The regional hospital trusts are about to tender a framework for stores robots, and I want us to bid. They need an indoor mobile robot with a powered roller deck on top. It parks beside a fixed conveyor, takes a load on or hands it off sideways, and drives it to the next station. Count on about 100 a year. Price is only part of the score, and downtime and repair weigh just as much, so aim for the middle of the market. Their own technicians must be able to change the battery, wheels and conveyor wear parts on site with hand tools. Two people must be able to push a dead robot out of a corridor.

Loads go up to 300 kg and 400 mm high, in 600 x 400 mm totes or 600 x 500 mm crates, and always move along their 600 side. The stations' rollers top out at 812 mm, set within 2 mm, and below 650 mm their frames stick out 30 mm towards us. Transfer at 0.25 m/s or better. Loads come in crooked, so the sides of the load's path must take 300 N anywhere. Some stations use only one side of the robot, and there the far side has to hold back 800 N.

Keep it within 850 mm wide, 1000 long and 1250 high, and under 220 kg empty because of their lifts. It should do 1 m/s laden, stop within 0.6 m of someone hitting a stop button, and cross 2 mm floor joints. It must last an 8 hour shift, moving about half the time. Their workshops are set up for 48 V, and it should draw no more than 700 W while driving. IP20 is enough. It works among staff and visitors, so it has to meet ISO 3691-4.

**Design reasoning**

**What the brief comes down to**

At the limits the laden robot is 220 + 300 = 520 kg. I estimate 185 kg empty, so 485 kg laden.

- Pull: 520 x 0.5 m/s² + 520 x 9.81 x 0.02 rolling drag = 362 N.
- Rollers: 300 x 9.81 x 0.05 = 147 N of drag.
- Tipping: at a station set 2 mm low, all 300 kg can stand on the outermost roller before the load tilts across.
- Repair: wheels, belts and battery must come out without lifting the deck off.

**Three choices that set the layout**

| Choice | Option | At the limits | Verdict |
|---|---|---|---|
| Grip | Spring-loaded drive wheels | A brake force of 277 N per tyre needs 554 N on it at friction 0.5. Empty, that leaves about 180 N on each of four castors | Loses: the empty robot rocks |
| Grip | Drive wheel and rear castor on one pivoted bogie | Tyre load rises with the load | Chosen |
| Deck | Belt sliding on a bed | Friction 0.3 gives 883 N | Loses: six times the drag |
| Deck | Driven rollers | 147 N | Chosen |
| Base | As wide as the deck | The station's frame forces a gap of 30 mm or more, enough for a hand | Loses |
| Base | Narrower than the deck | Body 630, deck 744 | Chosen |

Loads cross the direction of travel, so the robot only has to draw up alongside a station.

**Bogies that share the weight**

Each pivot lies 160 mm behind its drive wheel and 132 ahead of the rear castor's swivel. The front castors stand 292 ahead of the drive axle. A centred weight puts 292/452 = 65% on the pivots, and 132/292 = 45% of that on the tyres. That is 1,390 N laden, or 695 N of grip at friction 0.5.

A pivot carries about 1,540 N on a 16 mm pin in two 17 mm bushes: 1,540 / (2 x 16 x 17) = 2.8 MPa. A buffer and a washer limit the swing to about 3 degrees each way.

Pivots further forward would load the tyres more, but the robot would rear up sooner when braked in reverse. So I chose less grip, which leaves the floor joints and the 800 N open below.

**Drives**

Each wheel has a 1.25 N m motor and two 17:68 gear stages, 16:1 in all. At 2,400 rpm the 150 mm tyre runs at 1.18 m/s.

| Axis | Needs | Has |
|---|---|---|
| Driving | 362 N | 2 x 1.25 x 16 x 0.95 / 0.075 = 507 N rated |
| Turning on the spot, laden | about 100 N m, estimated | 507 N x 0.238 m = 120 N m rated |
| Rollers | 147 N | 7 N m / 0.025 m = 280 N |

At the 53 N m peak the final gear sees 53 / 0.0425 = 1,250 N, so the teeth are hardened. The wheel overhangs its 6005 bearing. With 800 N on the tyre that bearing carries 800 x 77.5/40.5 = 1,530 N from the wheel, and up to 840 N more from the gear at peak torque, which is light duty against its rating of about 11 kN.

A power-off brake of 1.3 N m on each motor gives 1.3 x 16 / 0.075 = 277 N at the tyre. A hold-to-run button with its own small battery opens both brakes, so a dead robot can be pushed.

**Roller deck**

Nine 50 mm rollers at 85 pitch keep at least seven under a 600 mm load, so each carries about 420 N. One gear motor drives the middle roller and the one beside it, and short toothed belts pass the drive outward. Its belt pull is 7 / 0.0223 = 314 N, and its gearbox allows 1,200 N.

Only every second roller has belt flanges. A plain roller's axle slides out, its head draws out of two belts, and those belts then hang free. Only the guide rails and their supports come off for this.

The guide rails stand 520 apart and close to 476. A stop bar at one end of the deck rises 22 mm, to 16 above the rollers. With 800 N at mid-span its 64 x 12.7 section sees 800 x 662/4 / 1,720 = 77 MPa.

**Frame and skin**

Four 30 x 30 x 3 posts carry the deck. A post takes up to 2 kN while a load passes the end roller. At the deck bolts, 68.5 mm from the post's centre, the cross tube then sees 2,000 x 68.5 / 1,450 = 94 MPa. At 100 a year, cut and bent sheet needs no tooling, and revisions cost little.

| Pieces | Material | Process |
|---|---|---|
| Chassis walls, base plates, bogie beam | S235, 4.76 | laser, bend, weld |
| Floor, deck side members | S235, 3.04 | laser, bend |
| Skirts; upper covers | DC01, 1.9; 1.52 | laser, bend |
| Side panels, with formed louvres | DC01, 1.52 | turret press, bend |
| Posts and frame tubes | S235 | saw, drill, weld |
| Gear cases, covers, pivot blocks | 6061-T6 | mill |
| Motor cans, wheel hubs | 6061-T6 | turn |
| Gears and shafts | 42CrMo4 | turn, hob, harden, grind |
| Roller tubes; guide rails | 304 | saw; laser, bend |
| Roller heads | 6063-T6 toothed bar | saw, turn |
| Roller axles | 11SMnPb30 hexagon | saw, tap |
| Bearing adapters | acetal | turn, broach |
| Camera pods | resin | print, paint |

The camera pods have slanted faces and hollow backs, which suit printing at this volume.

**Seeing people, and stopping**

Two safety scanners hang head down at opposite corners, with their windows in a 43 mm slot between skirt and body. Each sees 270 degrees, so together they cover all round. Two depth cameras look ahead from a notch in the front. Three stop buttons sit on top. The safety controller never frees wheels and rollers together.

**Power and cables**

The bought battery is 48 V, 40 Ah: 1,920 Wh. Motor cables rise through a 260 x 90 hatch in the floor, with a slack bow for the bogies' swing. Ducts lead the rear housing's cables. Only short sensor tails show.

Castors, bearings, belts, brakes, scanners and controls are bought.

**Assembly and service**

1. Weld and coat the chassis, and fit the front castors.
2. Build each bogie on the bench, raise it into its block and pin it through the side wall.
3. Fit skirts, floor, frame, electrics and battery.
4. Bolt on the deck, then fit rollers and belts.
5. Fit scanners, covers and rails, and hang the side panels.

With a side panel and the skirt below it off, a wheel leaves through an arch of 80 mm radius. The battery slides out sideways once its panel and strap are off.

**Check against the brief**

| Target | Verdict |
|---|---|
| 300 kg, 400 high | Missed on tipping; the rest is to be tested. With the whole load on the end roller, 2,943 x 0.125 = 368 N m tips the robot and 390 holds it. With the castors turned inward it is 456 against 336, and the deck dips until the station takes the load, so the robot must draw up straight. That is too little against tipping: it needs fixed feet under the skirts, 300 from the centre line and just off the floor, where 118 N m meets 544. Their clearance at lift sills is to be worked out |
| 812 mm station height | 812 as drawn. Build tolerance and the wheels' squeeze under load add to the stations' 2 mm, so the step is to be measured laden, and shimmed out at the posts' feet |
| Station frame 30 mm out | Met: 47 free, at the latches |
| Transfer 0.25 m/s | Met: 0.30 |
| 850 x 1000 x 1250 | Met: 765 x 875 x 1133 over screws, antennas and signal tower |
| 220 kg | Met on the estimate of 185; to be weighed |
| 1 m/s | Met: the motors reach 1.18, and are capped at 1 |
| Stop in 0.6 m | (554 + 102) / 520 = 1.26 m/s², so 0.40 m from 1 m/s, plus about 0.1 for the brakes to close; to be tested, as a forward stop with a tall load takes weight off the tyres. From 1.18 m/s it would be about 0.67, so the speed is capped at 1 m/s, laden or not |
| 2 mm joints | Front castors need about 570 N. Pulling that hard shifts weight from the tyres to the rear castors and leaves about 620 N of grip, load centred. A tote against the front rail more than uses up the margin: about 700 N against 500. So a robot that slips or stalls at a joint must still be programmed to back off and roll over it: 0.3 m/s gives 485 x 0.3² / 2 = 22 J, and the lift takes about 4; to be tested |
| 8 h | About 100 W for the electronics and half of 102 / 0.75 + 30 = 166 W for driving make 183 W, or 1,464 of 1,920 Wh; to be tested |
| 48 V | Met |
| 700 W | 362 N x 1 m/s / 0.75 + 130 W for electronics and brakes = 613 W at the end of a laden start; to be measured |
| 300 N on the path's sides | Met: the rails are of 4.76 sheet, which at a flare's tip, the worst place, sees 300 x 78 / 132 = 177 MPa, below the yield of 304. Sheet of 3.42 would save about 1 kg, but would see 300 x 78 / 68 = 344 MPa there and bend for good |
| 800 N on the far side | Strong enough: 77 MPa in the bar, 175 in the posts' feet, against yields of about 240 and 235. Missed on grip: its tyres grip with only 695 N laden, so the robot slides away. A catch that hooks its deck to the station must take the 800 N, at the cost of a bracket on each such station, to which the trusts have yet to agree; hooked near the floor, a lightly laden robot would tip, at 800 x 0.82 = 656 N m against about 544; whether the robot then stays put is to be tested |
| Hand-tool repair, pushing a dead robot | Provided for: laden, it rolls at about 102 N plus the gears' drag; to be tried with their technicians |
| IP20, ISO 3691-4 | To be tested and assessed |
| Middle price | Not costed; to be worked out before we bid |

**Weak spots**

- The rollers can press a crooked load on a flare with an estimated 370 N. At the tip, 370 x 78 / 132 = 219 MPa is about the yield of 304, so the rails must become 6.35 sheet, which sees 370 x 78 / 235 = 123 MPa.
- A 400 mm tote has 76 mm of side play even with the rails closed, and can sit almost 8 degrees askew. Whether the stations take it in like that is a question for the trusts.
- On a very grippy floor, the castors' first swing needs more than the rated motor torque; a trial must show that the 53 N m peak covers it.
- Braked in reverse with a tall load 60 mm to the rear, the front lifts at an estimated 1.55 m/s², and the brakes give 1.34 at 485 kg. That is too close, so the safety controller, which can't tell whether the robot is laden, holds all reversing to 0.3 m/s, where a stop lasts 0.3 / 1.34 = 0.2 s, too short to go over.
- A hard kick between hangers can dent the skirt.
- A load flatter than about 23 mm, such as a bare board, slips under the rear rail.

**Not yet in the model that follows**

- Needed before release: feet, station catch, guide rails of 6.35 sheet.

design.py (build123d, millimetres) builds the pieces and their assembly, and ends with product, the parts list, where each made piece names the folder of its shop programs. Its other words: bodies: what moves as one, the first standing still; joins: how the copies of a body hold; joints: a tree, each at 0 in the pose drawn; stops: copies that meet at the end of a range; couples: gears, screws, belts and cables; rolls: how it runs on the floor; cables: drawn only; order: each copy with the way it comes from, and how far; show: about six seconds of the product at work; along: threaded on before the wire is fixed; carries: the load of its use; yearly: how many are made in a year; spec: the ratings, loads, sizes and flows of such a product; drives: what moves each axis; tools: tool points with their payload. Part 1 of 5:

FILE: design.py
"""Mobile robot with a roller deck, 300 kg class.

x runs across the robot, the way loads move; the cameras look toward -y. Chassis, covers and deck sheets have the
robot's centre line on the floor as their origin; drive and roller pieces lie about their own axis, z."""

import math
from functools import cache

from build123d import *


# ---------------------------------------------------------------- stock
SKIN, SHEET, PLATE, WALL, SLAB, STOP_T, ARM_T = 1.52, 1.9, 3.04, 4.76, 6.35, 12.7, 15.88  # sheet gauges
BEND_R = {SKIN: 1.5, SHEET: 2, PLATE: 3.2, WALL: 6}  # inside radius for each gauge
TUBE, TUBE_WALL, TUBE_R = 30, 3, 4.5  # square tube
CLEAR = {3: 3.4, 4: 4.5, 5: 5.5, 6: 6.6, 8: 9}  # clearance holes
SEAM, RELIEF = 0.25, 2  # half the gap between covers; width of a bend relief
LEAD_IN = 0.5  # chamfer on seats and bores
EDGE_BREAK = 0.3  # skirts, covers, rails and other large blanks have their cut edges brushed round before they are bent; they are drawn square
CORE, COUNTERBORES = {3: 2.5, 4: 3.3, 5: 4.2, 8: 6.8}, {5: 10, 8: 15}  # tap drills; room for cap screws' heads
STUD_HOLE, VENT_D, STANDOFF_D, WELD_NUT_HOLE = 7, 5.5, 4.2, 10.5
CLINCH = {3: 4.2, 4: 5.4, 5: 6.4, 6: 8.7}  # holes for clinch nuts, which stand wherever a sheet is thinner than its screw

# ---------------------------------------------------------------- skirt
HALF_W, CORNER = 315, 40
SKIRT_Y, SKIRT_LOW, SKIRT_TOP, SKIRT_SEAM = 425, 25, 87, 338
SKIRT_FLANGE, SKIRT_LIP_X = 12, 236  # edges that are bent in; half the length of the end skirt's
UPSTAND_TOP, UPSTAND_SCREW_Y, UPSTAND_SCREW_Z = 166, (95, 300), 148  # a side skirt is screwed to its wall, and comes off for a tyre or a bogie
DRAIN_D, BASE_DRAIN, SKIRT_DRAIN = 5, (219, -373), (279, -327)  # the second stands clear of the skirt's bend
SKIRT_SCREW_Z, HANGER_X, HANGER_Y, HANGER_W, HANGER_PITCH = 33, 236, 355, 22, 10
LAMP_W, LAMP_H, LAMP_X, LAMP_Y, LAMP_Z = 60, 30, 191, 302, 61
LENS_RIM, LENS_BACK, LENS_PLAY, LENS_R, LAMP_DEEP = 3, 3.1, 0.2, 1, 10
SOUND_X, SOUND_Z, SOUND_HOLE, SOUND_PITCH = 45, 64, 3, (15, 10)

# ---------------------------------------------------------------- chassis
BASE_TOP = SKIRT_TOP - SHEET
BASE_Z, TONGUE_X, TONGUE_Y = BASE_TOP - WALL, 130, 280  # a base plate closes each end; its tongue guides the lamps' cables past the castors
CORE_X, CORE_Y, CORE_FLANGE_Y = 262, 345, 307  # inside of the side walls, outside of the end walls, edge of their flanges
ARCH_R, PIN_ARCH_R = 80, 16  # a wheel comes off its axle, and a pivot pin out of its block, through the side wall
CASTOR_BAY_W, CASTOR_BAY_Y = 70, 350  # a rear castor rises into the base plate's edge
BEAM_Y, BEAM_Z, BEAM_H = (123, 255), 145, 40  # the channel that carries the bogies
BATTERY_W, BATTERY_L, BATTERY_H, BATTERY_Y = 290, 240, 194, 150
CRADLE_Z, CRADLE_LEGS, CRADLE_W, CRADLE_FOOT, CRADLE_SCREW = 258, (-182, 280), 160, 22, (13, 60)  # the battery's tray, over the ducts; it opens toward +x
CRADLE_SIDES, CRADLE_H, CRADLE_PLAY, MOUTH_X, MOUTH_L, MOUTH_ANGLE = (-150, 232), 30, 1.5, 240, 22, 20
BATTERY_KEY, HANDLE_Y, HANDLE_L, HANDLE_H = (60, 60), 65, 130, 40  # a screw's head in a blind groove stops the battery, and lets it in one way only
BATTERY_POLES, BATTERY_DATA = [(125, -100), (95, -100)], (60, -100)
BATTERY_Z = CRADLE_Z + SHEET
BATTERY_TOP = BATTERY_Z + BATTERY_H
STRAP_W, STRAP_SCREW_X, STRAP_PAD, STRAP_GAP = 40, 165, 5, 4  # the pad is squeezed by a fifth
FLOOR_Z, FLOOR_LOW, FLOOR_FRONT_X, FLOOR_SIDE_Y = 213, 168, 210, 372  # a scanner slides out past its flanges
FLOOR_TOP = FLOOR_Z + PLATE
WAY_X, WAY_Y, WAY_Z, WAY_D, SMALL_WAY_D, LAMP_WAY = 175, 265, 160, 36, 25, (110, -300)  # cable holes in floor and base plate
HATCH_W, HATCH_L, HATCH_R, HATCH_Y = 260, 90, 15, -65  # where the motor cables rise
MOTOR_LEADS = ((7, 83), (4, 73), (4, 65))  # of motor, encoder and brake: diameter, x at the controller
RELIEF_X, RELIEF_Y, RELIEF_HOLES, RELIEF_H, PLUG_Z = 75, -121, 40, 28, 19  # their strain relief; heights over the floor
CASTOR_X, CASTOR_Y, CASTOR_H, CASTOR_PLATE, CASTOR_T, CASTOR_HOLES = 215, (-292, 292), 100, 84, 4, 64  # the rear pair rides on the bogies
CASTOR_D, CASTOR_W, CASTOR_GAP, CASTOR_TRAIL = 75, 20, 10, 30  # twin wheels, which roll round their swivel and don't scrub
SCANNER_X, SCANNER_Y, SCANNER_Z, SCANNER_W, SCANNER_R, SCANNER_H, SCANNER_HOLES = 267, 376, 186, 80, 8, 95, 44  # it hangs head down, and faces its corner
SCANNER_BODY, SCANNER_WINDOW, SCANNER_CAP, SCANNER_PLUG = 56, (42, 37), 5, (24, 6)  # only its window is in the slot; the plug's place on its back, and its length
POCKET_X, POCKET_Y, POCKET_Z, POCKET_R = 238, 319, (127, 188), 5  # the chassis' corner is cut away round a scanner's back
HOLDER_X, HOLDER_NECK, HOLDER_Y, HOLDER_Z, HOLDER_SCREWS = (183, 294), (212, 235), (352, 402), (112, 163), [(224, 122), (195, 150)]  # its bracket stands in its blind quarter

# ---------------------------------------------------------------- drive
# Its frame: z along the axle, outward from the joint between case and cover; x toward the motor.
WHEEL_D, WHEEL_W, HUB_D, DRIVE_X = 150, 42, 120, 165
PINION, GEAR, FIRST_M, FINAL_M, BACKLASH = 17, 68, 1, 1.25, 0.06
STAGE = GEAR / PINION
LAY_X = FINAL_M * (PINION + GEAR) / 2
MOTOR_X = LAY_X + FIRST_M * (PINION + GEAR) / 2
PIVOT_Y, PIVOT_D, BUSH_D, BUSH_L, BUSH_FLANGE, PIVOT_PLAY = 160, 16, 18, 17, 1, 0.25
CASE_R, CASE_T, COVER_T, ROOM, TAIL_X, TAIL_H, TAIL_R = 50, 50, 22, 30, (-PIVOT_Y - 51, -66), 2 * CASTOR_H - WHEEL_D, 8.5  # tails of case and cover
GEAR_ROOMS = [(0, 91), (LAY_X, 74), (MOTOR_X, 27)]
CASE_HOLES = [(-55, 0), (45, 42.5), (45, -42.5), (MOTOR_X + 28, 0)]
DOWEL_HOLES, DOWEL_D, DOWEL_L, DOWEL_DEEP, CASE_TAP = [(68, 42.5), (68, -42.5)], 5, 16, 9, 11
DOWEL_SLIP = DOWEL_D + 0.03  # dowels are tight in gear cover and pivot block, and slide into gear case and beam
DIAMOND_D, DIAMOND_LAND, DIAMOND_ANGLE = DOWEL_D - 0.01, 1, 60  # a pivot block's second pin only clocks it: its two lands, g6, stand across the line to the round dowel
DIAMOND_SEAT, DIAMOND_FIT, DIAMOND_SINK = 6, 0.02, 0.5  # its shank, p6 in H7, is wider than its head, and lies shut in under the beam
BEARINGS = {"6001": (12, 28, 8), "6002": (15, 32, 9), "6005": (25, 47, 12), "6804": (20, 32, 7)}
SEAL_D, SEAL_W, SEAT_FIT, SHRINK_FIT, END_PLAY = 40, 7, 0.01, 0.04, 0.2
SEAT = {size: across + SEAT_FIT for size, (_, across, _) in BEARINGS.items()}  # bores H7: the inner rings are tight on their shafts, the outer rings slide
ROLLER_SEAT, SEAL_TRACK = BEARINGS["6002"][1] - SEAT_FIT, 24.92  # M7, where the outer ring turns; h11, so that the bearing passes it
CAN_D, CAN_SINK, CAN_PCD, CAN_FLOOR, CAN_BACK, CAN_WAY_Z, CAN_WAY_D = 92, 2, 84, -66, -80, -55, 16
CAN_Z = CAN_SINK - COVER_T
STATOR_D, STATOR_BORE, STATOR_Z, STACK, ROTOR_BORE = 70, 51, -46, 18, 40
BRAKE_D, BRAKE_L, BRAKE_PCD, BRAKE_KEY_Z = 76, 37, 66, CAN_BACK - 12
CAN_LEADS_Z = (CAN_WAY_Z + 2.6, CAN_WAY_Z - 3.8)  # where the motor and encoder cables leave
RING_Z, READER_X, READER_H = -62, 23, 11
WHEEL_Z, HUB_FACE, WHEEL_KEY_Z = CASE_T + 2, 82, 66
WHEEL_KEY, BRAKE_KEY, HUB_KEYWAY, PULLEY_KEYWAY = (6, 25, 3.5, 20), (3, 12, 1.8, 10), 12.8, (5, 10.3)  # DIN 6885: wide, long, deep, shaft

# Gear case and arm are one bogie, which shares what its pivot carries between a drive wheel and a rear castor.
BOGIE_X, ARM_TOP = DRIVE_X + CASE_T / 2, CASTOR_H + ARM_T
ARM_W, ARM_HOLES, ARM_END = 48, (26, 72), 48
FORK_W, FORK_L, FORK_LOW, FORK_BRIDGE, FORK_R, FORK_HOLES, FORK_DOWELS = 82, 50, 16, 20, 8.5, (64, 30), 28  # the pivot block
FORK_GAP, FORK_TOP, FORK_TAP = CASE_T + 2 * (BUSH_FLANGE + PIVOT_PLAY), BEAM_Z - WHEEL_D / 2, 17.5
LIMIT_Y, LIMIT_HOLE, LIMIT_D, LIMIT_L, BUFFER_D, BUFFER_L, END_WASHER = 231, 20, 14, 50, 32, 25, (30, 0, 3)  # the arm swings between a buffer and a washer

# Turned pieces, as steps (diameter, from z, to z): outside, then inside.
AXLE = [(15 + SEAT_FIT, -9, 0), (19, 0, 2), (32, 2, 14), (26 + SHRINK_FIT, 14, 29.5), (25 + SEAT_FIT, 29.5, ROOM + 12), (SEAL_TRACK, ROOM + 12, CASE_T + 1),
        (19.99, CASE_T + 1, HUB_FACE - 0.5)], []
OUTPUT_GEAR = [(FINAL_M * (GEAR + 2), 14, 28), (31, 28, ROOM)], [(26, 14, ROOM)]
LAYSHAFT = [(12 + SEAT_FIT, -8, 0), (15 + SHRINK_FIT, 0, 12), (FINAL_M * (PINION + 2), 12, 29), (15, 29, ROOM), (12 + SEAT_FIT, ROOM, ROOM + 8)], []
FIRST_GEAR = [(FIRST_M * (GEAR + 2), 2, 12)], [(15, 2, 12)]
MOTOR_SHAFT = [(9.99, CAN_BACK - 21, CAN_FLOOR - 8), (12 + SEAT_FIT, CAN_FLOOR - 8, CAN_FLOOR), (14.97, CAN_FLOOR, RING_Z + 8), (19, RING_Z + 8, STATOR_Z - 2),
               (ROTOR_BORE - 0.03, STATOR_Z - 2, -26), (44, -26, -23), (23, -23, CAN_Z), (20 + SEAT_FIT, CAN_Z, CAN_Z + 7), (FIRST_M * (PINION + 2), CAN_Z + 7, 13)], []
MOTOR_NECK = (14, CAN_Z + 8, 1)  # room for the hob
MOTOR_CAN = [(CAN_D - 0.04, CAN_BACK, CAN_Z)], [(22, CAN_BACK, CAN_FLOOR - 8), (SEAT["6001"], CAN_FLOOR - 8, CAN_FLOOR), (STATOR_D - 2, CAN_FLOOR, STATOR_Z), (STATOR_D + 0.05, STATOR_Z, CAN_Z)]
WHEEL_HUB = [(34, CASE_T + 1, WHEEL_Z), (HUB_D + 0.08, WHEEL_Z, WHEEL_Z + WHEEL_W)], [(20, CASE_T + 1, HUB_FACE), (100, HUB_FACE, WHEEL_Z + WHEEL_W)]  # knurled under the tyre
PIVOT_PIN = [(21, -4, 0), (PIVOT_D - 0.04, 0, FORK_W + 5)], []
PIN_GROOVE = (12, FORK_W + 0.2, FORK_W + 1.55)  # for a DIN 6799 clip

# ---------------------------------------------------------------- cabinet
BODY_Y, BODY_LOW, BAND_TOP, LEDGE_Z, PANEL_Y = 430, 130, 188, 270, 350
NOTCH_X, NOTCH_Z, POD_X, POD_TAB, POD_BLEND = 255, 222, 93, (66, 237), 4
POD_FOOT_X, POD_YAW, POD_TILT, CAMERA_AT = 200, 30, 25, (54, 30)  # the camera's place along and up the slanted face
CAMERA_W, CAMERA_H, CAMERA_DEEP, CAMERA_SINK = 80, 17, 19, 1.5
CAMERA_HOLES, POD_WALL, POD_SHELL, PLUG_WINDOW = 45, 4, 3, (24, 11)
RECESS_Y, RECESS_TOP, HOOD_Y, HOOD_LOW, HOOD_TOP, HOOD_BACK, HOOD_LAMP_Z = 358, 489, 419, 543, 840, 335, 635
REAR_TOP, REAR_FRONT = 902, 322
COVER_SCREW_X, COVER_SCREW_Z, BAND_SCREW_Z, SEAM_SCREW = 200, 202, 178, 10
LOUVRE_L, LOUVRE_W, LOUVRE_H, LOUVRE_PITCH, LOUVRE_Z, LOUVRES = 108, 18, 7, 138, 367, 4
LATCH_Y, LATCH_Z, LATCH_STUDS, DATA_W, DATA_H, DATA_Z, BLANK_Z = 235, 648, (-30, -74), 40, 42, 556, 628
SLIT_Z, SLIT_L, SLIT_W, UPPER_SEAM = 402, 45, 2, 1.5  # above these slits a side panel's seams are wider
BAND_LIP_X, PANEL_LIP_Y = 212, 336  # half the lengths over which front band and side panels are bent in below
PANEL_FLANGE, BOND_AT, FLOOR_BOND_AT = 12, (-100, 290), (285, -180)
HOOK_Y, HOOK_Z, HOOK_D, HOOK_L, HOOK_HEAD, HOOK_SLOT, PANEL_LIFT = 200, 185, 6, 6, 9, (9.5, 16), 5  # a side panel hangs on two pins until it is lifted off
PAWL_PAD, PAWL_SQUEEZE = 2, 0.4
STOP_FRONT_Y, STOP_REAR, TOWER_AT, KEY_AT, BUTTON_AT, ANTENNA_AT = -385, (243, 377), (150, 374), (-138, 384), (-54, 382), (192, 337)
DOUBLER_W, DOUBLER_L = 70, 92  # under the tower
TOWER_D, TOWER_BASE, TOWER_TIER, STOP_DISC, STOP_TRAVEL, PANEL_HOLE = 40, 108, 38, 65, 4, 22.3
GROMMET_X, GROMMET_Z, GROMMET_W, GROMMET_H, CAP_HOLE = 297, 809, 18, 9, (255, 812)
INNER_X = HALF_W - SKIN
POST_X, POST_Y = INNER_X - TUBE / 2, RECESS_Y - SKIN - TUBE / 2
POST_Z, STUD_Z, FOOT_X, FOOT_BOLT_X, FOOT_BOLT_Y = FLOOR_TOP + SLAB, (300, 460), 208, (222, 254), 322
FOOT_HOLE, FOOT_WASHER = 12, 4  # wide holes under thick washers take up what the two weldments are out
FAN_Z, FAN_W, FAN_T, FAN_HOLES = 560, 120, 25, 105
STRIP_X, STRIP_Z = 250, (258, 292)  # joint strip of the rear covers
CHARGE_Z, CHARGE_T, BEZEL_T, CHARGE_H, BLOCK_SCREW_X = 238, 10, 6, 36, 110
PAD_X, PAD_W, PAD_H, PAD_HOLES, PAD_SLEEVE = 70, 52, 22, 24, 8  # plus, pilot and minus lie sunk behind an insulating bezel

# ---------------------------------------------------------------- deck
DECK_X, DECK_Y, DECK_INNER, DECK_LOW, DECK_TOP, TRAY_Z, SILL_Z = 372, 355, 303, 695, 800, 735, 738
END_HOLE_Y, END_HOLE_D, END_HOLE_Z, CAP_SCREW_X, CAP_SCREW_Y, BLOCK = 331, 14, 717, 359, (316, 346), 20
ROLLERS, PITCH, ROLLER_D, ROLLER_WALL, ROLLER_Z = 9, 85, 50, 1.5, 787
AXLE_AF, AXLE_Y, AXLE_PILOT, AXLE_HOLE, KEEPER_Y = 11, 311, 11, 11.25, 299.25  # hexagon axles slide into the side members' holes, and a screw at each end keeps them
TUBE_FRONT, TUBE_BACK, CAP_LIP, CAP_SEAT = -252, 292, 4, 14
HEAD_FRONT, HEAD_BACK, TRACKS, FLANGES, FLANGE_D = -295, TUBE_FRONT - CAP_LIP, (-284.5, -265.5), (-295, -276), 49
BELT_PITCH, BELT_W, BELT_BACK, TEETH, TIP_D, GROOVE_W, GROOVE_DEEP = 5, 15, 1.7, 28, 43.42, 3.2, 2.2  # HTD 5M
FLANGED = range(1, ROLLERS + 1, 2)  # these rollers guide the belts; the heads between them are plain, and slide out of theirs
ROLLER_X = [PITCH * (ROLLERS // 2 - k) for k in range(ROLLERS)]
BEARING_Y = 291  # outer faces of a roller's bearings
DRIVE_SPAN, GEARMOTOR_X, GEARMOTOR_Y, GEARMOTOR_HOLES = 130, -PITCH / 2, -246, 50
GEARMOTOR_Z = ROLLER_Z - math.sqrt(DRIVE_SPAN**2 - GEARMOTOR_X**2)
GEARMOTOR_L, OUTPUT_D, OUTPUT_L = 180, 16, 48  # its shaft reaches through both belts
TAKE_UP, SLACKEN = 2, 8  # it slides down to tension its belts, and up until they pass over the flanges
BRACKET_W, BRACKET_LOW, RIB_LOW = 116, GEARMOTOR_Z - 38, 700  # its plate is welded between two ribs
DECK_BOLT_X = 230
GUIDE_Y, GUIDE_X, GUIDE_Z, GUIDE_H, FLARE, FLARE_ANGLE = 260, 321, 849, 35, 45, 30
GUIDE_SEAT = GUIDE_Z - 11  # the flange's bend lies below the strip, so that no relief cuts into the roots of the flares
GUIDE_FLANGE_X, GUIDE_FLANGE_Y, GUIDE_SCREW_X, GUIDE_SCREW_Y, GUIDE_TRAVEL = 282, 307, 245, 279.5, 22  # set at its widest; it moves inward
SUPPORT_X, SUPPORT_Y, SUPPORT_EDGE, SUPPORT_SCREW_Y = 258, 304, GUIDE_Y + 1, 314.5
SENSOR_X, SENSOR_Y, SENSOR_Z, SENSOR_HOLES, SENSOR_T, SENSOR_FOOT_Y = 315, 318, 830, 8, 9, 311.5
END_STOP_Z, END_STOP_LIFT = (742, 806), 22
STOP_LEG_W, STOP_LEG_Z = 44, 700  # its legs lean on the end plate
BUMPER_L, BUMPER_H, BUMPER_T = 590, 30, 3  # it leaves 4 to the last roller, too little for a finger
GUARD_Y, GUARD_TOP, GUARD_GAP, LIP_X, LIP_LOW, LIP_HOLE = -251, 807, 2, 212, 814, 10  # guards of the belts
ROLLER_PLAY = 0.5  # at each end of a roller, for the sawn lengths

ROLLER_CAP = [(ROLLER_D - 2 * ROLLER_WALL + 0.08, -20, -CAP_LIP), (ROLLER_D, -CAP_LIP, 0)], [(26, -20, -CAP_SEAT), (ROLLER_SEAT, -CAP_SEAT, 0)]  # its spigot is knurled
ROLLER_HEAD = [(TIP_D, HEAD_FRONT, HEAD_BACK), (32.07, HEAD_BACK, HEAD_BACK + CAP_SEAT - 0.5)], [(ROLLER_SEAT, HEAD_FRONT, 9 - BEARING_Y), (23, 9 - BEARING_Y, HEAD_BACK + CAP_SEAT - 0.5)]
DRIVE_PULLEY = [(TIP_D, HEAD_FRONT, HEAD_BACK + SHEET)], [(OUTPUT_D, HEAD_FRONT, HEAD_BACK + SHEET)]
ADAPTER_END = KEEPER_Y - 5.5 / 2 - BEARING_Y - ROLLER_PLAY  # up to the head of the M3 screw
ADAPTER = [(15.06, -9, 0), (19, 0, 1), (31, 1, 4), (19, 4, ADAPTER_END)], [(AXLE_AF + 0.15, -9, ADAPTER_END)]

# ---------------------------------------------------------------- electrics
RACK_Y, RACK_X, RACK_Z, RACK_STUD_Z = TUBE / 2 - POST_Y + SHEET, 278, (262, 635), (385, 605)  # face of the electrical plate
RAIL_Z, RAIL_L, RAIL_H, SHELF_Z = (420, 305), 530, 7.5, 570
UPPER_ROW = {"Breaker": (-235, 36, 85, 75), "Contactor": (-180, 45, 80, 85), "Fuse block": (-90, 24, 80, 70), "Converter": (-45, 60, 125, 115),
             "Terminal strip": (32, 70, 56, 50), "Safety controller": (106, 68, 100, 115), "IO module": (182, 72, 100, 80), "Conveyor driver": (243, 35, 100, 90)}  # x, width, height, depth
LOWER_ROW = {"Main contactor": (-235, 45, 80, 85), "Charge contactor": (-180, 40, 80, 80), "Precharge resistor": (-125, 24, 80, 60), "Braking resistor": (-60, 60, 80, 55),
             "Release battery": (60, 100, 70, 75)}
MODULES, CONTACTOR_PITCH = {**UPPER_ROW, **LOWER_ROW}, 55
CASES = {"Computer": (-165, 170, 110, 55), "Router": (10, 90, 80, 35)}
UNIT_Z = {name: z for row, z in zip((UPPER_ROW, LOWER_ROW, CASES), (*RAIL_Z, SHELF_Z)) for name in row}
RELEASE_AT = (-100, 770)  # the brake release, on the rear face
BOARD_X, BOARD_W, BOARD_H, BOARD_T, BOARD_HOLES, STANDOFF = 175, 140, 90, 1.6, (128, 78), 8
BOARD_PLUGS = {"supply": (44, -38), "computer": (18, -38), "drives": (-8, -38), "sounders": (-40, -38), "tower": (40, 38), "skirt lamps": (12, 38), "hood lamp": (-14, 38), "fan": (-40, 38)}
CONTROLLER_Y, CONTROLLER_W, CONTROLLER_L, CONTROLLER_H = -200, 190, 120, 42
PLUG_AT, PLUG_L, PLUG_H, DUCT_X, DUCT_Y = (168, -55), 44, 16, 235, (-70, 290)

UP, DOWN, RIGHT, LEFT, BACK, FRONT = (0, 0, 1), (0, 0, -1), (1, 0, 0), (-1, 0, 0), (0, 1, 0), (0, -1, 0)
SIDES = (1, -1)
CUT = Mode.SUBTRACT
ON_FACE, UNDER_FACE = (Align.CENTER, Align.CENTER, Align.MIN), (Align.CENTER, Align.CENTER, Align.MAX)


# ================================================================ places
def on(x, y, z, way=UP):
    """A place on a face that looks along way; on a wall its own y points up."""
    return Location(Plane((x, y, z), x_dir=RIGHT if way[2] else Vector(UP).cross(Vector(way)), z_dir=way))


def within(outer, inner):
    return [a * b for a in outer for b in inner]


def grid(dx, dy, z=0):
    return [Pos(i * dx / 2, j * dy / 2, z) for i in SIDES for j in SIDES]


def circle_of(d, angles, z=0, way=UP):
    return [on(d / 2 * math.cos(math.radians(a)), d / 2 * math.sin(math.radians(a)), z, way) for a in angles]


def sunk(places, depth):
    return within(places, [Pos(0, 0, -depth)])


def behind(places, depth):
    """The same holes, seen from the far face."""
    return within(places, [on(0, 0, -depth, DOWN)])


ENDS = [Location(), Rot(0, 0, 180)]  # front and rear, or right and left
HANGERS = within(ENDS, [*[on(x, SHEET - SKIRT_Y, 0, FRONT) for x in (HANGER_X, HANGER_PITCH / 2, -HANGER_X)], on(HALF_W - SHEET, -HANGER_Y, 0, RIGHT), on(SHEET - HALF_W, -HANGER_Y, 0, LEFT)])
NOSE_SCREWS = [*[on(x, -SKIRT_Y, SKIRT_SCREW_Z, FRONT) for x in (0, *(s * HANGER_X + k * HANGER_PITCH / 2 for s in SIDES for k in SIDES))],
               *[on(s * HALF_W, HANGER_PITCH / 2 - HANGER_Y, SKIRT_SCREW_Z, (s, 0, 0)) for s in SIDES]]
UPSTAND_SCREWS = [on(CORE_X + WALL + SHEET, s * y, UPSTAND_SCREW_Z, RIGHT) for s in SIDES for y in UPSTAND_SCREW_Y]
SKIRT_SCREWS = within(ENDS, NOSE_SCREWS + UPSTAND_SCREWS)
NOSE_LAMPS = [on(s * LAMP_X, SHEET - SKIRT_Y, LAMP_Z, FRONT) for s in SIDES]
SIDE_LAMPS = [on(HALF_W - SHEET, s * LAMP_Y, LAMP_Z, RIGHT) for s in SIDES]
HOOD_LAMP = on(0, SKIN - HOOD_Y, HOOD_LAMP_Z, FRONT)
LAMPS = [*within(ENDS, NOSE_LAMPS), *within(ENDS, SIDE_LAMPS), HOOD_LAMP]
SOUNDERS = [on(s * SOUND_X, SHEET - SKIRT_Y, SOUND_Z, FRONT) for s in SIDES]
CASTORS = [Pos(s * CASTOR_X, y, CASTOR_H) for y in CASTOR_Y for s in SIDES]
CASTOR_WHEELS = [on(s * CASTOR_GAP / 2, CASTOR_TRAIL, CASTOR_D / 2 - CASTOR_H, (s, 0, 0)) for s in SIDES]
CASTOR_BOLTS = behind(within(CASTORS, grid(CASTOR_HOLES, CASTOR_HOLES)), CASTOR_T)
CASTOR_NUTS = within(CASTORS[:2], grid(CASTOR_HOLES, CASTOR_HOLES, SLAB))
SCANNER = on(SCANNER_X, -SCANNER_Y, SCANNER_Z, DOWN) * Rot(0, 0, -45)
SCANNER_SCREWS = behind([SCANNER * Pos(s * SCANNER_HOLES / 2, 0, 0) for s in SIDES], PLATE)
SCANNER_MOUNT = [on(x, -CORE_Y - PLATE, z, FRONT) for x, z in HOLDER_SCREWS]
SCANNER_SOCKET = on(SCANNER_PLUG[0], -SCANNER_W / 2, SCANNER_Z - WAY_Z, FRONT)

DRIVES = [Location(Plane((s * DRIVE_X, 0, WHEEL_D / 2), x_dir=FRONT, z_dir=(s, 0, 0))) for s in SIDES]  # the left one is the right one turned over
LAYS = within(DRIVES, [Pos(LAY_X, 0, 0)])
ROTORS = within(DRIVES, [Pos(MOTOR_X, 0, 0)])
MOTORS = [place * Rot(0, 0, -90 * s) for place, s in zip(ROTORS, SIDES)]  # their cable holes look up
CAN_SCREWS = circle_of(CAN_PCD, range(45, 360, 90), CAN_BACK, DOWN)  # from the back, so that a motor comes off a closed gearbox
BRAKE_SCREWS = circle_of(BRAKE_PCD, (60, 180, 300), CAN_BACK - BRAKE_L, DOWN)
READER_SCREWS = [Pos(READER_X, s * 7, CAN_FLOOR + READER_H) for s in SIDES]
CASE_SCREWS = [on(x, y, 6 - COVER_T, DOWN) for x, y in CASE_HOLES]
DOWELS = [Pos(x, y, -DOWEL_L / 2) for x, y in DOWEL_HOLES]
BUSHES = [on(-PIVOT_Y, 0, CASE_T), on(-PIVOT_Y, 0, 0, DOWN)]
BOGIES = [Pos(s * BOGIE_X, PIVOT_Y, 0) for s in SIDES]
ARMS = [place * Pos(0, 0, CASTOR_H + ARM_T / 2) * Rot(0, turn, 0) for place, turn in zip(BOGIES, (0, 180))]
ARM_BOLTS = within(BOGIES, grid(*ARM_HOLES, ARM_TOP))
FORKS = within(BOGIES, [on(0, -FORK_L / 2, WHEEL_D / 2, FRONT)])
FORK_FACE = on(0, FORK_TOP, -FORK_L / 2, BACK)  # the face of a pivot block that lies under the beam
FORK_TAPS, FORK_PINS = within([FORK_FACE], grid(*FORK_HOLES)), [FORK_FACE * Pos(s * FORK_DOWELS / 2, 0, 0) for s in SIDES]
FORK_SCREWS, BEAM_PINS = (sunk(within(FORKS, places), -WALL) for places in (FORK_TAPS, FORK_PINS))
PINS = [place * on(s * FORK_W / 2, 0, WHEEL_D / 2, (-s, 0, 0)) for place, s in zip(BOGIES, SIDES)]
LIMITS = [on(s * BOGIE_X, LIMIT_Y, BEAM_Z, DOWN) for s in SIDES]
LIMIT_NUTS = behind(LIMITS, WALL)

FOOT_BOLTS = [on(s * x, -FOOT_BOLT_Y, POST_Z) for s in SIDES for x in FOOT_BOLT_X]
FOOT_NUTS = behind(FOOT_BOLTS, SLAB + PLATE + WALL)
WELD_NUT_PLACES = CASTOR_NUTS + within(ENDS, FOOT_NUTS) + LIMIT_NUTS
FEET = [Pos(0, 0, FLOOR_TOP + SLAB / 2) * end * Rot(0, turn, 0) for end in ENDS for turn in (0, 180)]
POSTS = within(ENDS, [Pos(s * POST_X, -POST_Y, 0) for s in SIDES])
STUDS = [on(s * POST_X, SKIN - RECESS_Y, z, BACK) for s in SIDES for z in STUD_Z]
BAND_SCREWS = [on(s * COVER_SCREW_X, -BODY_Y, BAND_SCREW_Z, FRONT) for s in SIDES]
LEDGE_SCREWS = [place for s in SIDES for place in (on(s * COVER_SCREW_X, -BODY_Y, COVER_SCREW_Z, FRONT), on(s * HALF_W, -PANEL_Y - SEAM_SCREW, COVER_SCREW_Z, (s, 0, 0)))]
REAR_BAND_SCREWS = within(ENDS[1:], LEDGE_SCREWS)
PANEL_SCREWS = [on(HALF_W, s * (PANEL_Y - SEAM_SCREW), COVER_SCREW_Z, RIGHT) for s in SIDES]
HOOKS = [on(INNER_X, s * HOOK_Y, HOOK_Z, LEFT) for s in SIDES]
REAR_SCREWS = [on(x, BODY_Y, STRIP_Z[1] - 10, BACK) for x in (-COVER_SCREW_X, 0, COVER_SCREW_X)]
LATCHES = [on(HALF_W, s * LATCH_Y, LATCH_Z, RIGHT) for s in SIDES]
LATCH_NUTS = behind(within(LATCHES, [Pos(0, y, 0) for y in LATCH_STUDS]), SKIN)
DATA_UNIT, BLANK = on(HALF_W, 0, DATA_Z, RIGHT), on(INNER_X, 0, BLANK_Z, RIGHT)
BOND_STUDS, BOND_SCREWS = within(ENDS, [on(INNER_X, *BOND_AT, LEFT)]), within(ENDS, [on(*FLOOR_BOND_AT, FLOOR_TOP)])
LEDGE_CAPS = [Pos(0, 0, LEDGE_Z - SKIN / 2) * Rot(0, turn, 0) for turn in (0, 180)]
POD_FACES = {s: Location(Plane((s * POD_FOOT_X, -BODY_Y, NOTCH_Z), x_dir=RIGHT, z_dir=FRONT).rotated((0, 0, -s * POD_YAW))) * Rot(-POD_TILT, 0, 0) for s in SIDES}
POD_SLANT = CAMERA_AT[1] * math.sin(math.radians(POD_TILT)) / math.tan(math.radians(POD_YAW))  # how far the face's front edge has run out at the camera
CAMERAS = [POD_FACES[s] * Pos(s * (POD_SLANT - CAMERA_AT[0]), CAMERA_AT[1], -CAMERA_SINK) for s in SIDES]
CAMERA_SCREWS = behind(within(CAMERAS, [Pos(s * CAMERA_HOLES / 2, 0, 0) for s in SIDES]), CAMERA_DEEP + POD_WALL)
CAMERA_SOCKETS = behind(CAMERAS, CAMERA_DEEP)
POD_SCREWS = [on(s * x, y, NOTCH_Z - SKIN, DOWN) for s in SIDES for x, y in ((240, -405), (122, -368))]
STOPS = [on(0, STOP_FRONT_Y, HOOD_TOP), *[on(s * STOP_REAR[0], STOP_REAR[1], REAR_TOP) for s in SIDES]]
TOWER, KEY_SWITCH, BUTTON = (on(*at, REAR_TOP) for at in (TOWER_AT, KEY_AT, BUTTON_AT))
RELEASE = on(RELEASE_AT[0], BODY_Y, RELEASE_AT[1], BACK)
ANTENNAS = [on(s * ANTENNA_AT[0], ANTENNA_AT[1], REAR_TOP) for s in SIDES]
GROMMETS = [on(s * GROMMET_X, y, GROMMET_Z, way) for y, way in ((-HOOD_BACK, BACK), (REAR_FRONT, FRONT)) for s in SIDES]
FAN = on(0, BODY_Y - SKIN, FAN_Z, FRONT)
FAN_SCREWS = behind(within([FAN], grid(FAN_HOLES, FAN_HOLES)), SKIN)
CHARGE_BLOCK = on(0, BODY_Y - SKIN - BEZEL_T - CHARGE_T, CHARGE_Z, BACK)  # behind the rear band; the pads look through its window
BEZEL = CHARGE_BLOCK * Pos(0, 0, CHARGE_T)
PAD_PLACES = [Pos(k * PAD_X, 0, 0) for k in (-1, 0, 1)]
PADS = within([BEZEL], PAD_PLACES)
PAD_SCREWS = within(PADS, [Pos(s * PAD_HOLES / 2, 0, WALL) for s in SIDES])
BLOCK_SCREWS = [BEZEL * Pos(s * BLOCK_SCREW_X, 0, BEZEL_T + SKIN) for s in SIDES]

DECK_BOLTS = [on(s * DECK_BOLT_X, -POST_Y, DECK_LOW - TUBE_WALL, DOWN) for s in SIDES]
ROLLER_AXES = [Pos(x, 0, ROLLER_Z) * Rot(-90, 0, 0) for x in ROLLER_X]
PULLEY_AXIS = Pos(GEARMOTOR_X, 0, GEARMOTOR_Z) * Rot(-90, 0, 0)
ROLLER_CAPS = [on(0, 0, HEAD_BACK, DOWN), on(0, 0, TUBE_BACK + CAP_LIP)]
ROLLER_BEARINGS = [on(0, 0, -BEARING_Y, DOWN), on(0, 0, BEARING_Y)]
KEEPERS = [on(0, -AXLE_AF / 2, s * KEEPER_Y, FRONT) for s in SIDES]
BELT_ROWS = {0: 0, 1: 1, 2: 0, 3: 1, 5: 0, 6: 1, 7: 0}  # first roller of each belt: its track; the gear motor links rollers 4 and 5
ROLLER_BELTS = [ROLLER_AXES[k + 1] * Pos(0, 0, TRACKS[row]) for k, row in BELT_ROWS.items()]
DRIVE_ANGLE = math.degrees(math.acos(-GEARMOTOR_X / DRIVE_SPAN))
DRIVE_BELTS = [PULLEY_AXIS * Pos(0, 0, track) * Rot(0, turn, 0) * Rot(0, 0, -DRIVE_ANGLE) for track, turn in zip(TRACKS, (0, 180))]
GEARMOTOR = on(GEARMOTOR_X, GEARMOTOR_Y, GEARMOTOR_Z, FRONT)
GEARMOTOR_SCREWS = within([GEARMOTOR], grid(GEARMOTOR_HOLES, GEARMOTOR_HOLES, WALL))
PULLEY_END = PULLEY_AXIS * on(0, 0, HEAD_FRONT, DOWN)
RIBS = [Pos(GEARMOTOR_X + s * (BRACKET_W + PLATE) / 2, 0, 0) for s in SIDES]
CORNER_BLOCKS = [on(i * (DECK_X - SHEET), j * END_HOLE_Y, DECK_TOP - PLATE - BLOCK / 2, (i, 0, 0)) for i in SIDES for j in SIDES]
CAP_SCREWS = [on(s * CAP_SCREW_X, -y, DECK_TOP) for s in SIDES for y in CAP_SCREW_Y]
END_SCREWS = [place * Pos(0, 0, SHEET + STOP_T * (k > 1)) for k, place in enumerate(CORNER_BLOCKS)]
SUPPORT_SCREWS = [on(k * PITCH, -SUPPORT_SCREW_Y, DECK_TOP + SKIN + PLATE) for k in (-2.5, -0.5, 0.5, 2.5)]  # between the rollers' screws
GUIDE_SCREWS = [on(x, -GUIDE_SCREW_Y, GUIDE_SEAT + WALL) for x in (-GUIDE_SCREW_X, 0, GUIDE_SCREW_X)]
SENSOR_BRACKETS = within(ENDS, [Pos(s * SENSOR_X, 0, 0) for s in SIDES])
SENSOR_FEET = [on(s * 5, -SENSOR_FOOT_Y, DECK_TOP + PLATE) for s in SIDES]
SENSORS = [*within(SENSOR_BRACKETS, [on(0, -SENSOR_Y, SENSOR_Z, BACK)]), on(PITCH / 2, 0, TRAY_Z)]
SENSOR_SCREWS = [Pos(s * SENSOR_HOLES / 2, s * SENSOR_HOLES / 2, SENSOR_T) for s in SIDES]
TRAY_WAY = (PITCH / 2, -30)

RACK_STUDS = [on(s * POST_X, RACK_Y - SHEET, z, BACK) for s in SIDES for z in RACK_STUD_Z]
RAILS, RAIL_HOLES = [on(0, RACK_Y, z, BACK) for z in RAIL_Z], [Pos(x, 0, 1) for x in (207, 7, -197)]
RAIL_SCREWS = within(RAILS, RAIL_HOLES)
ON_RAIL = {name: on(sizes[0], RACK_Y, UNIT_Z[name], BACK) for name, sizes in MODULES.items()}
CONTACTORS = [Pos(k * CONTACTOR_PITCH, 0, 0) * ON_RAIL["Contactor"] for k in (0, 1)]
ON_SHELF = {name: on(sizes[0], RACK_Y, SHELF_Z, BACK) for name, sizes in CASES.items()}
UNIT_SCREWS = [ON_SHELF[name] * place for name, (x, w, h, deep) in CASES.items() for place in grid(w + 12, h - 30, 2)]
BOARD = on(BOARD_X, RACK_Y - SHEET + STANDOFF, SHELF_Z, BACK)
BOARD_SCREWS = within([BOARD], grid(*BOARD_HOLES, BOARD_T))
CONTROLLER = Pos(0, CONTROLLER_Y, FLOOR_TOP)
CONTROLLER_SCREWS = within([CONTROLLER], grid(CONTROLLER_W + 16, CONTROLLER_L - 30, 4))
CRADLE_SCREWS = [on(x - s * CRADLE_SCREW[0], BATTERY_Y + j * CRADLE_SCREW[1], FLOOR_TOP + SHEET) for x, s in zip(CRADLE_LEGS, SIDES) for j in SIDES]
BATTERY = Pos(0, BATTERY_Y, BATTERY_Z)
KEY_SCREW, STRAP_SCREWS = BATTERY * Pos(*BATTERY_KEY), [BATTERY * Pos(s * STRAP_SCREW_X, 0, SHEET) for s in SIDES]
PLUG = Pos(*PLUG_AT, FLOOR_TOP)
PLUG_SCREWS = [PLUG * Pos(0, y, PLUG_H) for y in (-16, -35)]
DUCT_SCREWS = [on(s * DUCT_X, y, FLOOR_TOP + 2) for s in SIDES for y in (DUCT_Y[0] + 30, DUCT_Y[1] - 30)]
RELIEFS = [Pos(0, RELIEF_Y, FLOOR_TOP) * end * Pos(RELIEF_X, 0, 0) for end in ENDS]
RELIEF_SCREWS = within(RELIEFS, [Pos(s * RELIEF_HOLES / 2, 0, RELIEF_H) for s in SIDES])
FLOOR_WAYS, BASE_WAY = within(ENDS, [on(WAY_X, -WAY_Y, FLOOR_TOP)]), on(*LAMP_WAY, BASE_TOP)
HATCH, SENSOR_WAY = on(0, HATCH_Y, FLOOR_TOP), on(*TRAY_WAY, TRAY_Z)

# Clinch nuts, on the far face of their sheets
FLOOR_NUTS = {4: [*behind(BAND_SCREWS + within(ENDS, LEDGE_SCREWS + PANEL_SCREWS), SKIN + PLATE), *behind(DUCT_SCREWS, 2 + PLATE), *behind(BOND_SCREWS, PLATE),
                  *behind(RELIEF_SCREWS, RELIEF_H + PLATE)], 5: behind(CONTROLLER_SCREWS, 4 + PLATE) + behind(CRADLE_SCREWS, SHEET + PLATE)}
CRADLE_NUTS = {5: behind([KEY_SCREW], SHEET), 6: behind(STRAP_SCREWS, 2 * SHEET)}
RACK_NUTS = behind(RAIL_SCREWS, 1 + SHEET) + behind(UNIT_SCREWS, 2 + SHEET)
MEMBER_NUTS, GUIDE_NUTS = behind(SUPPORT_SCREWS, SKIN + 2 * PLATE), behind(GUIDE_SCREWS, WALL + PLATE)
TRAY_NUTS = behind(within(SENSORS[-1:], SENSOR_SCREWS), SENSOR_T + SHEET)

# Holes that are drilled in a jig, each in its own piece's frame
HANGER_HOLES = [Pos(s * HANGER_PITCH / 2, SKIRT_SCREW_Z, 0) for s in SIDES]
TUBE_BOLTS = [on(s * DECK_BOLT_X, 0, -TUBE / 2, DOWN) for s in SIDES]  # these bolts pass one wall of their tube and clamp the other
POST_STUDS = [on(0, TUBE / 2, z, BACK) for z in STUD_Z]
VENT, CAN_WAY, AXLE_END = on(0, 0, -TUBE / 2, DOWN), on(CAN_D / 2, 0, CAN_WAY_Z, RIGHT), on(0, 0, AXLE[0][-1][2])
CAN_TAPS, COVER_TAP = [(4, sunk(BRAKE_SCREWS, BRAKE_L), 9.5), (3, sunk(READER_SCREWS, READER_H), 6.5)], 11.5
TAIL_HOLES, FORK_BORE = within([on(-PIVOT_Y, TAIL_H / 2, CASE_T / 2, BACK)], grid(*ARM_HOLES[::-1])), on(0, 0, -FORK_L / 2, RIGHT)
ARM_CASTOR = (CASTOR_X - BOGIE_X, CASTOR_Y[1] - PIVOT_Y)
ARM_DRILLED, ARM_TAPS = grid(*ARM_HOLES, ARM_T / 2), within([Pos(*ARM_CASTOR)], grid(CASTOR_HOLES, CASTOR_HOLES, ARM_T / 2))
SLEEVE_HOLES, INSULATOR_HOLES = within([CHARGE_BLOCK.inverse()], sunk(PAD_SCREWS, WALL)), [Pos(s * BLOCK_SCREW_X, 0, CHARGE_T) for s in SIDES]
AXLE_HOLES = [on(x, -DECK_INNER, ROLLER_Z, BACK) for x in ROLLER_X]
BLOCK_TAPS = [on(y - END_HOLE_Y, BLOCK / 2, CAP_SCREW_X + SHEET - DECK_X, BACK) for y in CAP_SCREW_Y]
SENSOR_TAPS, PAD_SINKS = within([on(0, -SENSOR_Y, SENSOR_Z, BACK)], grid(SENSOR_HOLES, SENSOR_HOLES)), [Pos(s * PAD_HOLES / 2, 0, WALL) for s in SIDES]


# ================================================================ features
def block(x0, x1, y0, y1, z0, z1, mode=Mode.ADD):
    with Locations(((x0 + x1) / 2, (y0 + y1) / 2, (z0 + z1) / 2)):
        Box(abs(x1 - x0), abs(y1 - y0), abs(z1 - z0), mode=mode)


def barrel(d, z0, z1, mode=Mode.ADD):
    with Locations((0, 0, (z0 + z1) / 2)):
        Cylinder(d / 2, abs(z1 - z0), mode=mode)


def holes(d, places, depth=16):
    """Holes from each place down into the piece."""
    with Locations(*places):
        Cylinder(d / 2, depth, align=UNDER_FACE, mode=CUT)


def blind_holes(d, places, depth, core, run_on=0.6):
    """Tapped or reamed holes, below which the drill of that core size runs on by so many diameters and ends in its point."""
    holes(d, places, depth)
    holes(core, places, depth + run_on * d)
    with Locations(*sunk(places, depth + run_on * d)):
        Cone(0, core / 2, 0.3 * core, align=UNDER_FACE, mode=CUT)


def countersinks(d, places):
    with Locations(*places):
        Cone(CLEAR[d] / 2, 1.12 * d, 1.12 * d - CLEAR[d] / 2, align=UNDER_FACE, mode=CUT)
    holes(CLEAR[d], places)


def windows(w, h, places):
    with Locations(*places):
        Box(w, h, 8, mode=CUT)


def bent(points, t):
    """The section of a sheet that is bent along points, with the metal to their left."""
    path = [Vector(p) for p in points]
    ways = [(b - a).normalized() for a, b in zip(path, path[1:])]
    lefts = [Vector(-w.Y, w.X) for w in (ways[0], *ways, ways[-1])]
    other = [p + (a + b) * (t / (1 + a.dot(b))) for p, a, b in zip(path, lefts, lefts[1:])]
    with BuildSketch() as section:
        Polygon(*path, *other[::-1], align=None)
        for k, (a, b) in enumerate(zip(ways, ways[1:]), 1):
            inner, outer = (other[k], path[k]) if a.cross(b).Z > 0 else (path[k], other[k])
            fillet(section.vertices().sort_by_distance(inner)[0], BEND_R[t])
            fillet(section.vertices().sort_by_distance(outer)[0], BEND_R[t] + t)
    return section.sketch


def nose(y_face, y_ends, inset=0):
    """The plan of a cover that wraps round the front, from its left end to its right."""
    x, y, cut = HALF_W - inset, y_face - inset, CORNER - inset * (2 - math.sqrt(2))
    return [(-x, -y_ends), (-x, cut - y), (cut - x, -y), (x - cut, -y), (x, cut - y), (x, -y_ends)]


def contour(steps, inside=False):
    """(radius, z) along turned steps, with a lead-in on every edge that stands out."""
    way, points = -1 if inside else 1, []
    for k, (d, z0, z1) in enumerate(steps):
        for z, toward, j in ((z0, 1, k - 1), (z1, -1, k + 1)):
            drop = way * (d - steps[j][0]) / 2 if 0 <= j < len(steps) else 9
            c = min(LEAD_IN, round(0.4 * drop, 1), round(0.15 * (z1 - z0), 1))
            points += [(d / 2 - way * c, z), (d / 2, z + toward * c)][::toward] if c > 0 else [(d / 2, z)]
    return points


def turned(outside, inside):
    """The half section of a turned piece, to be revolved about z."""
    bore = contour(inside, True) if inside else [(0, outside[0][1]), (0, outside[-1][2])]
    with BuildSketch(Plane.XZ) as section:
        Polygon(*contour(outside), *bore[::-1], align=None)
    return section.sketch


def groove(d, z0, z1):
    with BuildSketch(Plane.XZ) as section:
        Polygon((d / 2, z0), (d, z0), (d, z1), (d / 2, z1), align=None)
    revolve(section.sketch, Axis.Z, mode=CUT)

def cut_teeth(m, teeth, z0, z1):
    """Takes from a blank what the hob takes: all outside the involute teeth, of which one points along x."""
    pitch, root, tip = m * teeth / 2, m * (teeth / 2 - 1.25), m * (teeth / 2 + 1.2)
    base = pitch * math.cos(math.radians(20))
    involute = lambda r: math.tan(math.acos(base / r)) - math.acos(base / r)
    half = lambda r: (math.pi * m / 2 - BACKLASH) / (2 * pitch) + involute(pitch) - involute(max(r, base))
    at = lambda r, a: Vector(r * math.cos(a), r * math.sin(a), z0)
    radii, step, edges = [root + (tip - root) * k / 4 for k in range(5)], 2 * math.pi / teeth, []
    for a in (k * step for k in range(teeth)):
        rising, falling = [at(r, a - half(r)) for r in radii], [at(r, a + half(r)) for r in radii[::-1]]
        edges += [Edge.make_spline(rising), Edge.make_line(rising[-1], falling[0]), Edge.make_spline(falling),
                  Edge.make_three_point_arc(falling[-1], at(root, a + step / 2), at(root, a + step - half(root)))]
    extrude(Face(Wire.make_circle(tip + 2, Plane.XY.offset(z0)), [Wire(edges)]), amount=z1 - z0, dir=UP, mode=CUT, clean=False)


def key_slot(w, length, depth, d, z):
    """A keyway on the +x side of a shaft."""
    with BuildSketch(Plane((d / 2 - depth, 0, z), x_dir=UP, z_dir=RIGHT)) as slot:
        SlotOverall(length, w)
    extrude(slot.sketch, amount=depth + 1, mode=CUT)


def square_tube(plane):
    with BuildSketch(plane) as section:
        RectangleRounded(TUBE, TUBE, TUBE_R)
        RectangleRounded(TUBE - 2 * TUBE_WALL, TUBE - 2 * TUBE_WALL, TUBE_R - TUBE_WALL, mode=CUT)
    return section.sketch


# ================================================================ chassis
def make_base_plate():
    with BuildPart() as plate:
        with BuildSketch(Plane.XY.offset(BASE_Z)):
            x, y, cut, edge, lip = HALF_W - SHEET, SHEET - SKIRT_Y, CORNER - 0.5, -SKIRT_SEAM - SEAM, SKIRT_LIP_X + RELIEF
            half = [(lip, y + BEND_R[SHEET]), (lip, y), (x - cut, y), (x, y + cut), (x, edge), (TONGUE_X, edge), (TONGUE_X, -TONGUE_Y)]
            Polygon(*half, *[(-a, b) for a, b in half[::-1]], align=None)
            with Locations(*[(s * CASTOR_X, edge) for s in SIDES]):
                RectangleRounded(CASTOR_BAY_W, 2 * (CASTOR_BAY_Y + edge), 3, mode=CUT)
        extrude(amount=WALL)
        holes(DRAIN_D, [on(*BASE_DRAIN, BASE_TOP)])
        holes(SMALL_WAY_D, [BASE_WAY])
    return plate.part


def side_pocket():
    """Room for a scanner's back, in a side wall and in the skirt that lies on it"""
    with BuildSketch(Plane.YZ.offset(CORE_X)) as pocket:
        with Locations((-POCKET_Y, POCKET_Z[0])):
            RectangleRounded(SCANNER_W, FLOOR_Z, POCKET_R, align=(Align.MAX, Align.MIN))
    extrude(pocket.sketch, amount=WALL + SHEET, mode=CUT)


def make_side_wall():
    with BuildPart() as wall:
        with BuildSketch(Plane.YZ.offset(CORE_X)):
            y, step = CORE_Y - WALL, FLOOR_Z - 13  # the corners clear the end walls' flanges
            half = [(y, BASE_TOP), (y, step), (CORE_FLANGE_Y - 1, step), (CORE_FLANGE_Y - 1, FLOOR_Z)]
            Polygon(*half, *[(-a, b) for a, b in half[::-1]], align=None)
            with Locations((0, WHEEL_D / 2)):
                Circle(ARCH_R, mode=CUT)
            with Locations(*[(s * PIVOT_Y, WHEEL_D / 2) for s in SIDES]):  # one at each side of the arch, as the left wall is the right one turned round
                Circle(PIN_ARCH_R, mode=CUT)
        extrude(amount=WALL)
        side_pocket()
        holes(4, UPSTAND_SCREWS)  # tapped
    return wall.part


def make_end_wall():
    with BuildPart() as wall:
        extrude(Plane.YZ * bent([(-CORE_FLANGE_Y, FLOOR_Z), (-CORE_Y, FLOOR_Z), (-CORE_Y, BASE_TOP)], WALL), amount=HALF_W, both=True)
        with BuildSketch(Plane.XZ) as face:  # narrow in the scanners' slot, wide under the posts
            (low, high), x = POCKET_Z, HALF_W - 10
            pocket = [(CORE_X + WALL, BASE_TOP), (CORE_X + WALL, low), (POCKET_X, low), (POCKET_X, high), (x, high), (x, FLOOR_Z)]
            Polygon(*pocket, (-x, FLOOR_Z), (-x, BODY_LOW + 33), (-CORE_X - 8, BODY_LOW + 3), (-CORE_X - 8, BASE_TOP), align=None)
            fillet(face.vertices().filter_by_position(Axis.X, POCKET_X - 1, POCKET_X + 1), POCKET_R)
        extrude(amount=CORE_Y, mode=Mode.INTERSECT)
        holes(WELD_NUT_HOLE, FOOT_NUTS)
        holes(5, SCANNER_MOUNT)  # tapped
    return wall.part


def make_bogie_beam():
    with BuildPart() as beam:
        front, rear, top = *BEAM_Y, BEAM_Z + BEAM_H
        extrude(Plane.YZ * bent([(front, top), (front, BEAM_Z), (rear, BEAM_Z), (rear, top)], WALL), amount=CORE_X, both=True)
        holes(CLEAR[8], FORK_SCREWS)
        holes(DOWEL_SLIP, BEAM_PINS)  # reamed, all four in one jig
        holes(WELD_NUT_HOLE, LIMIT_NUTS)
    return beam.part


@cache
def make_castor_seat():  # fills a front corner between the walls
    with BuildPart() as seat:
        with BuildSketch() as plan:
            Rectangle(2 * (CORE_X - CASTOR_X), 2 * (CORE_Y - WALL + CASTOR_Y[0]))
            chamfer(plan.vertices(), 5)
        extrude(amount=SLAB)
        holes(WELD_NUT_HOLE, grid(CASTOR_HOLES, CASTOR_HOLES, SLAB))
    return seat.part


@cache
def make_skirt_hanger():
    with BuildPart() as hanger:
        block(-HANGER_W / 2, HANGER_W / 2, SKIRT_LOW + 1, BASE_Z, -WALL, 0)
        holes(4, HANGER_HOLES)  # tapped
    return hanger.part


def make_side_skirt():
    with BuildPart() as skirt:
        wall = CORE_X + WALL + SHEET
        section = [(HALF_W - SKIRT_FLANGE, SKIRT_LOW), (HALF_W, SKIRT_LOW), (HALF_W, SKIRT_TOP), (wall, SKIRT_TOP), (wall, UPSTAND_TOP)]
        extrude(Plane.XZ * bent(section, SHEET), amount=SKIRT_SEAM - SEAM, both=True)
        side_pocket()
        windows(LAMP_W, LAMP_H, SIDE_LAMPS)
        holes(DRAIN_D, [on(*SKIRT_DRAIN, SKIRT_TOP)], SHEET)
        holes(CLEAR[4], UPSTAND_SCREWS)
    return skirt.part


def make_end_skirt():
    with BuildPart() as skirt:
        extrude(Plane.XY.offset(SKIRT_LOW) * bent(nose(SKIRT_Y, SKIRT_SEAM + SEAM), SHEET), amount=SKIRT_TOP - SKIRT_LOW, dir=UP)
        root = BASE_TOP - BEND_R[SHEET]
        block(-SKIRT_LIP_X - RELIEF, SKIRT_LIP_X + RELIEF, -SKIRT_Y, SHEET - SKIRT_Y, root - 1, SKIRT_TOP, CUT)
        extrude(Plane.YZ * bent([(SKIRT_FLANGE - SKIRT_Y, SKIRT_TOP), (-SKIRT_Y, SKIRT_TOP), (-SKIRT_Y, root - 2)], SHEET), amount=SKIRT_LIP_X, both=True)
        windows(LAMP_W, LAMP_H, NOSE_LAMPS)
        holes(SOUND_HOLE, within(SOUNDERS, [Pos(0, 0, SHEET) * at for at in GridLocations(*SOUND_PITCH, 4, 3).local_locations]))
        holes(CLEAR[4], NOSE_SCREWS)
    return skirt.part


def lens_outlines():
    with BuildSketch() as rim:  # bonded behind the sheet
        RectangleRounded(LAMP_W + 2 * LENS_RIM, LAMP_H + 2 * LENS_RIM, LENS_R + LENS_RIM)
    with BuildSketch() as face:
        RectangleRounded(LAMP_W - 2 * LENS_PLAY, LAMP_H - 2 * LENS_PLAY, LENS_R)
    return rim.sketch, face.sketch


@cache
def make_lamp_window():
    rim, face = lens_outlines()
    with BuildPart() as lens:
        extrude(rim, amount=-LENS_BACK)
        extrude(face, amount=SHEET)
    return lens.part


def make_scanner_bracket():
    with BuildPart() as bracket:
        (left, right), (low, shoulder), top = HOLDER_X, HOLDER_Z, SCANNER_Z + PLATE
        extrude(Plane.YZ.offset(left) * bent([(-CORE_Y, low), (-CORE_Y, top), (-HOLDER_Y[1], top)], PLATE), amount=right - left, dir=RIGHT)
        block(left, HOLDER_NECK[0], -HOLDER_Y[1], -CORE_Y, shoulder, top, CUT)
        block(HOLDER_NECK[1], right, -HOLDER_Y[0], -CORE_Y, low, top, CUT)
        chamfer(bracket.edges().filter_by(Axis.Z).group_by(Axis.Y)[0], 20)
        holes(CLEAR[5], SCANNER_SCREWS)
        holes(CLEAR[5], SCANNER_MOUNT)
    return bracket.part


def make_floor():
    x, y = INNER_X, BODY_Y - SKIN
    flat_x, flat_y = x - PLATE - BEND_R[PLATE] - 1, y - PLATE - BEND_R[PLATE] - 1
    with BuildPart() as floor:
        with BuildSketch(Plane.XY.offset(FLOOR_Z)) as plan:
            Rectangle(2 * flat_x, 2 * flat_y)
            chamfer(plan.vertices(), 32)
        extrude(amount=PLATE)
        extrude(Plane.XZ * bent([(x, FLOOR_LOW), (x, FLOOR_TOP), (-x, FLOOR_TOP), (-x, FLOOR_LOW)], PLATE), amount=FLOOR_SIDE_Y, both=True)
        extrude(Plane.YZ * bent([(y, FLOOR_LOW), (y, FLOOR_TOP), (-y, FLOOR_TOP), (-y, FLOOR_LOW)], PLATE), amount=FLOOR_FRONT_X, both=True)
        with BuildSketch(Plane.XY.offset(FLOOR_Z)):
            with Locations((0, HATCH_Y)):
                RectangleRounded(HATCH_W, HATCH_L, HATCH_R)
        extrude(amount=PLATE, mode=CUT)
        holes(WAY_D, FLOOR_WAYS)
        with BuildSketch(*[Plane(place * Pos(0, (HOOK_SLOT[1] - HOOK_D) / 2, 0)) for place in within(ENDS, HOOKS)]):
            SlotOverall(*HOOK_SLOT[::-1], rotation=90)
        extrude(amount=PLATE, mode=CUT)
        holes(FOOT_HOLE, within(ENDS, FOOT_BOLTS))
        holes(3, sunk(PLUG_SCREWS, PLUG_H))  # tapped
        for d, nuts in FLOOR_NUTS.items():
            holes(CLINCH[d], nuts)
    return floor.part
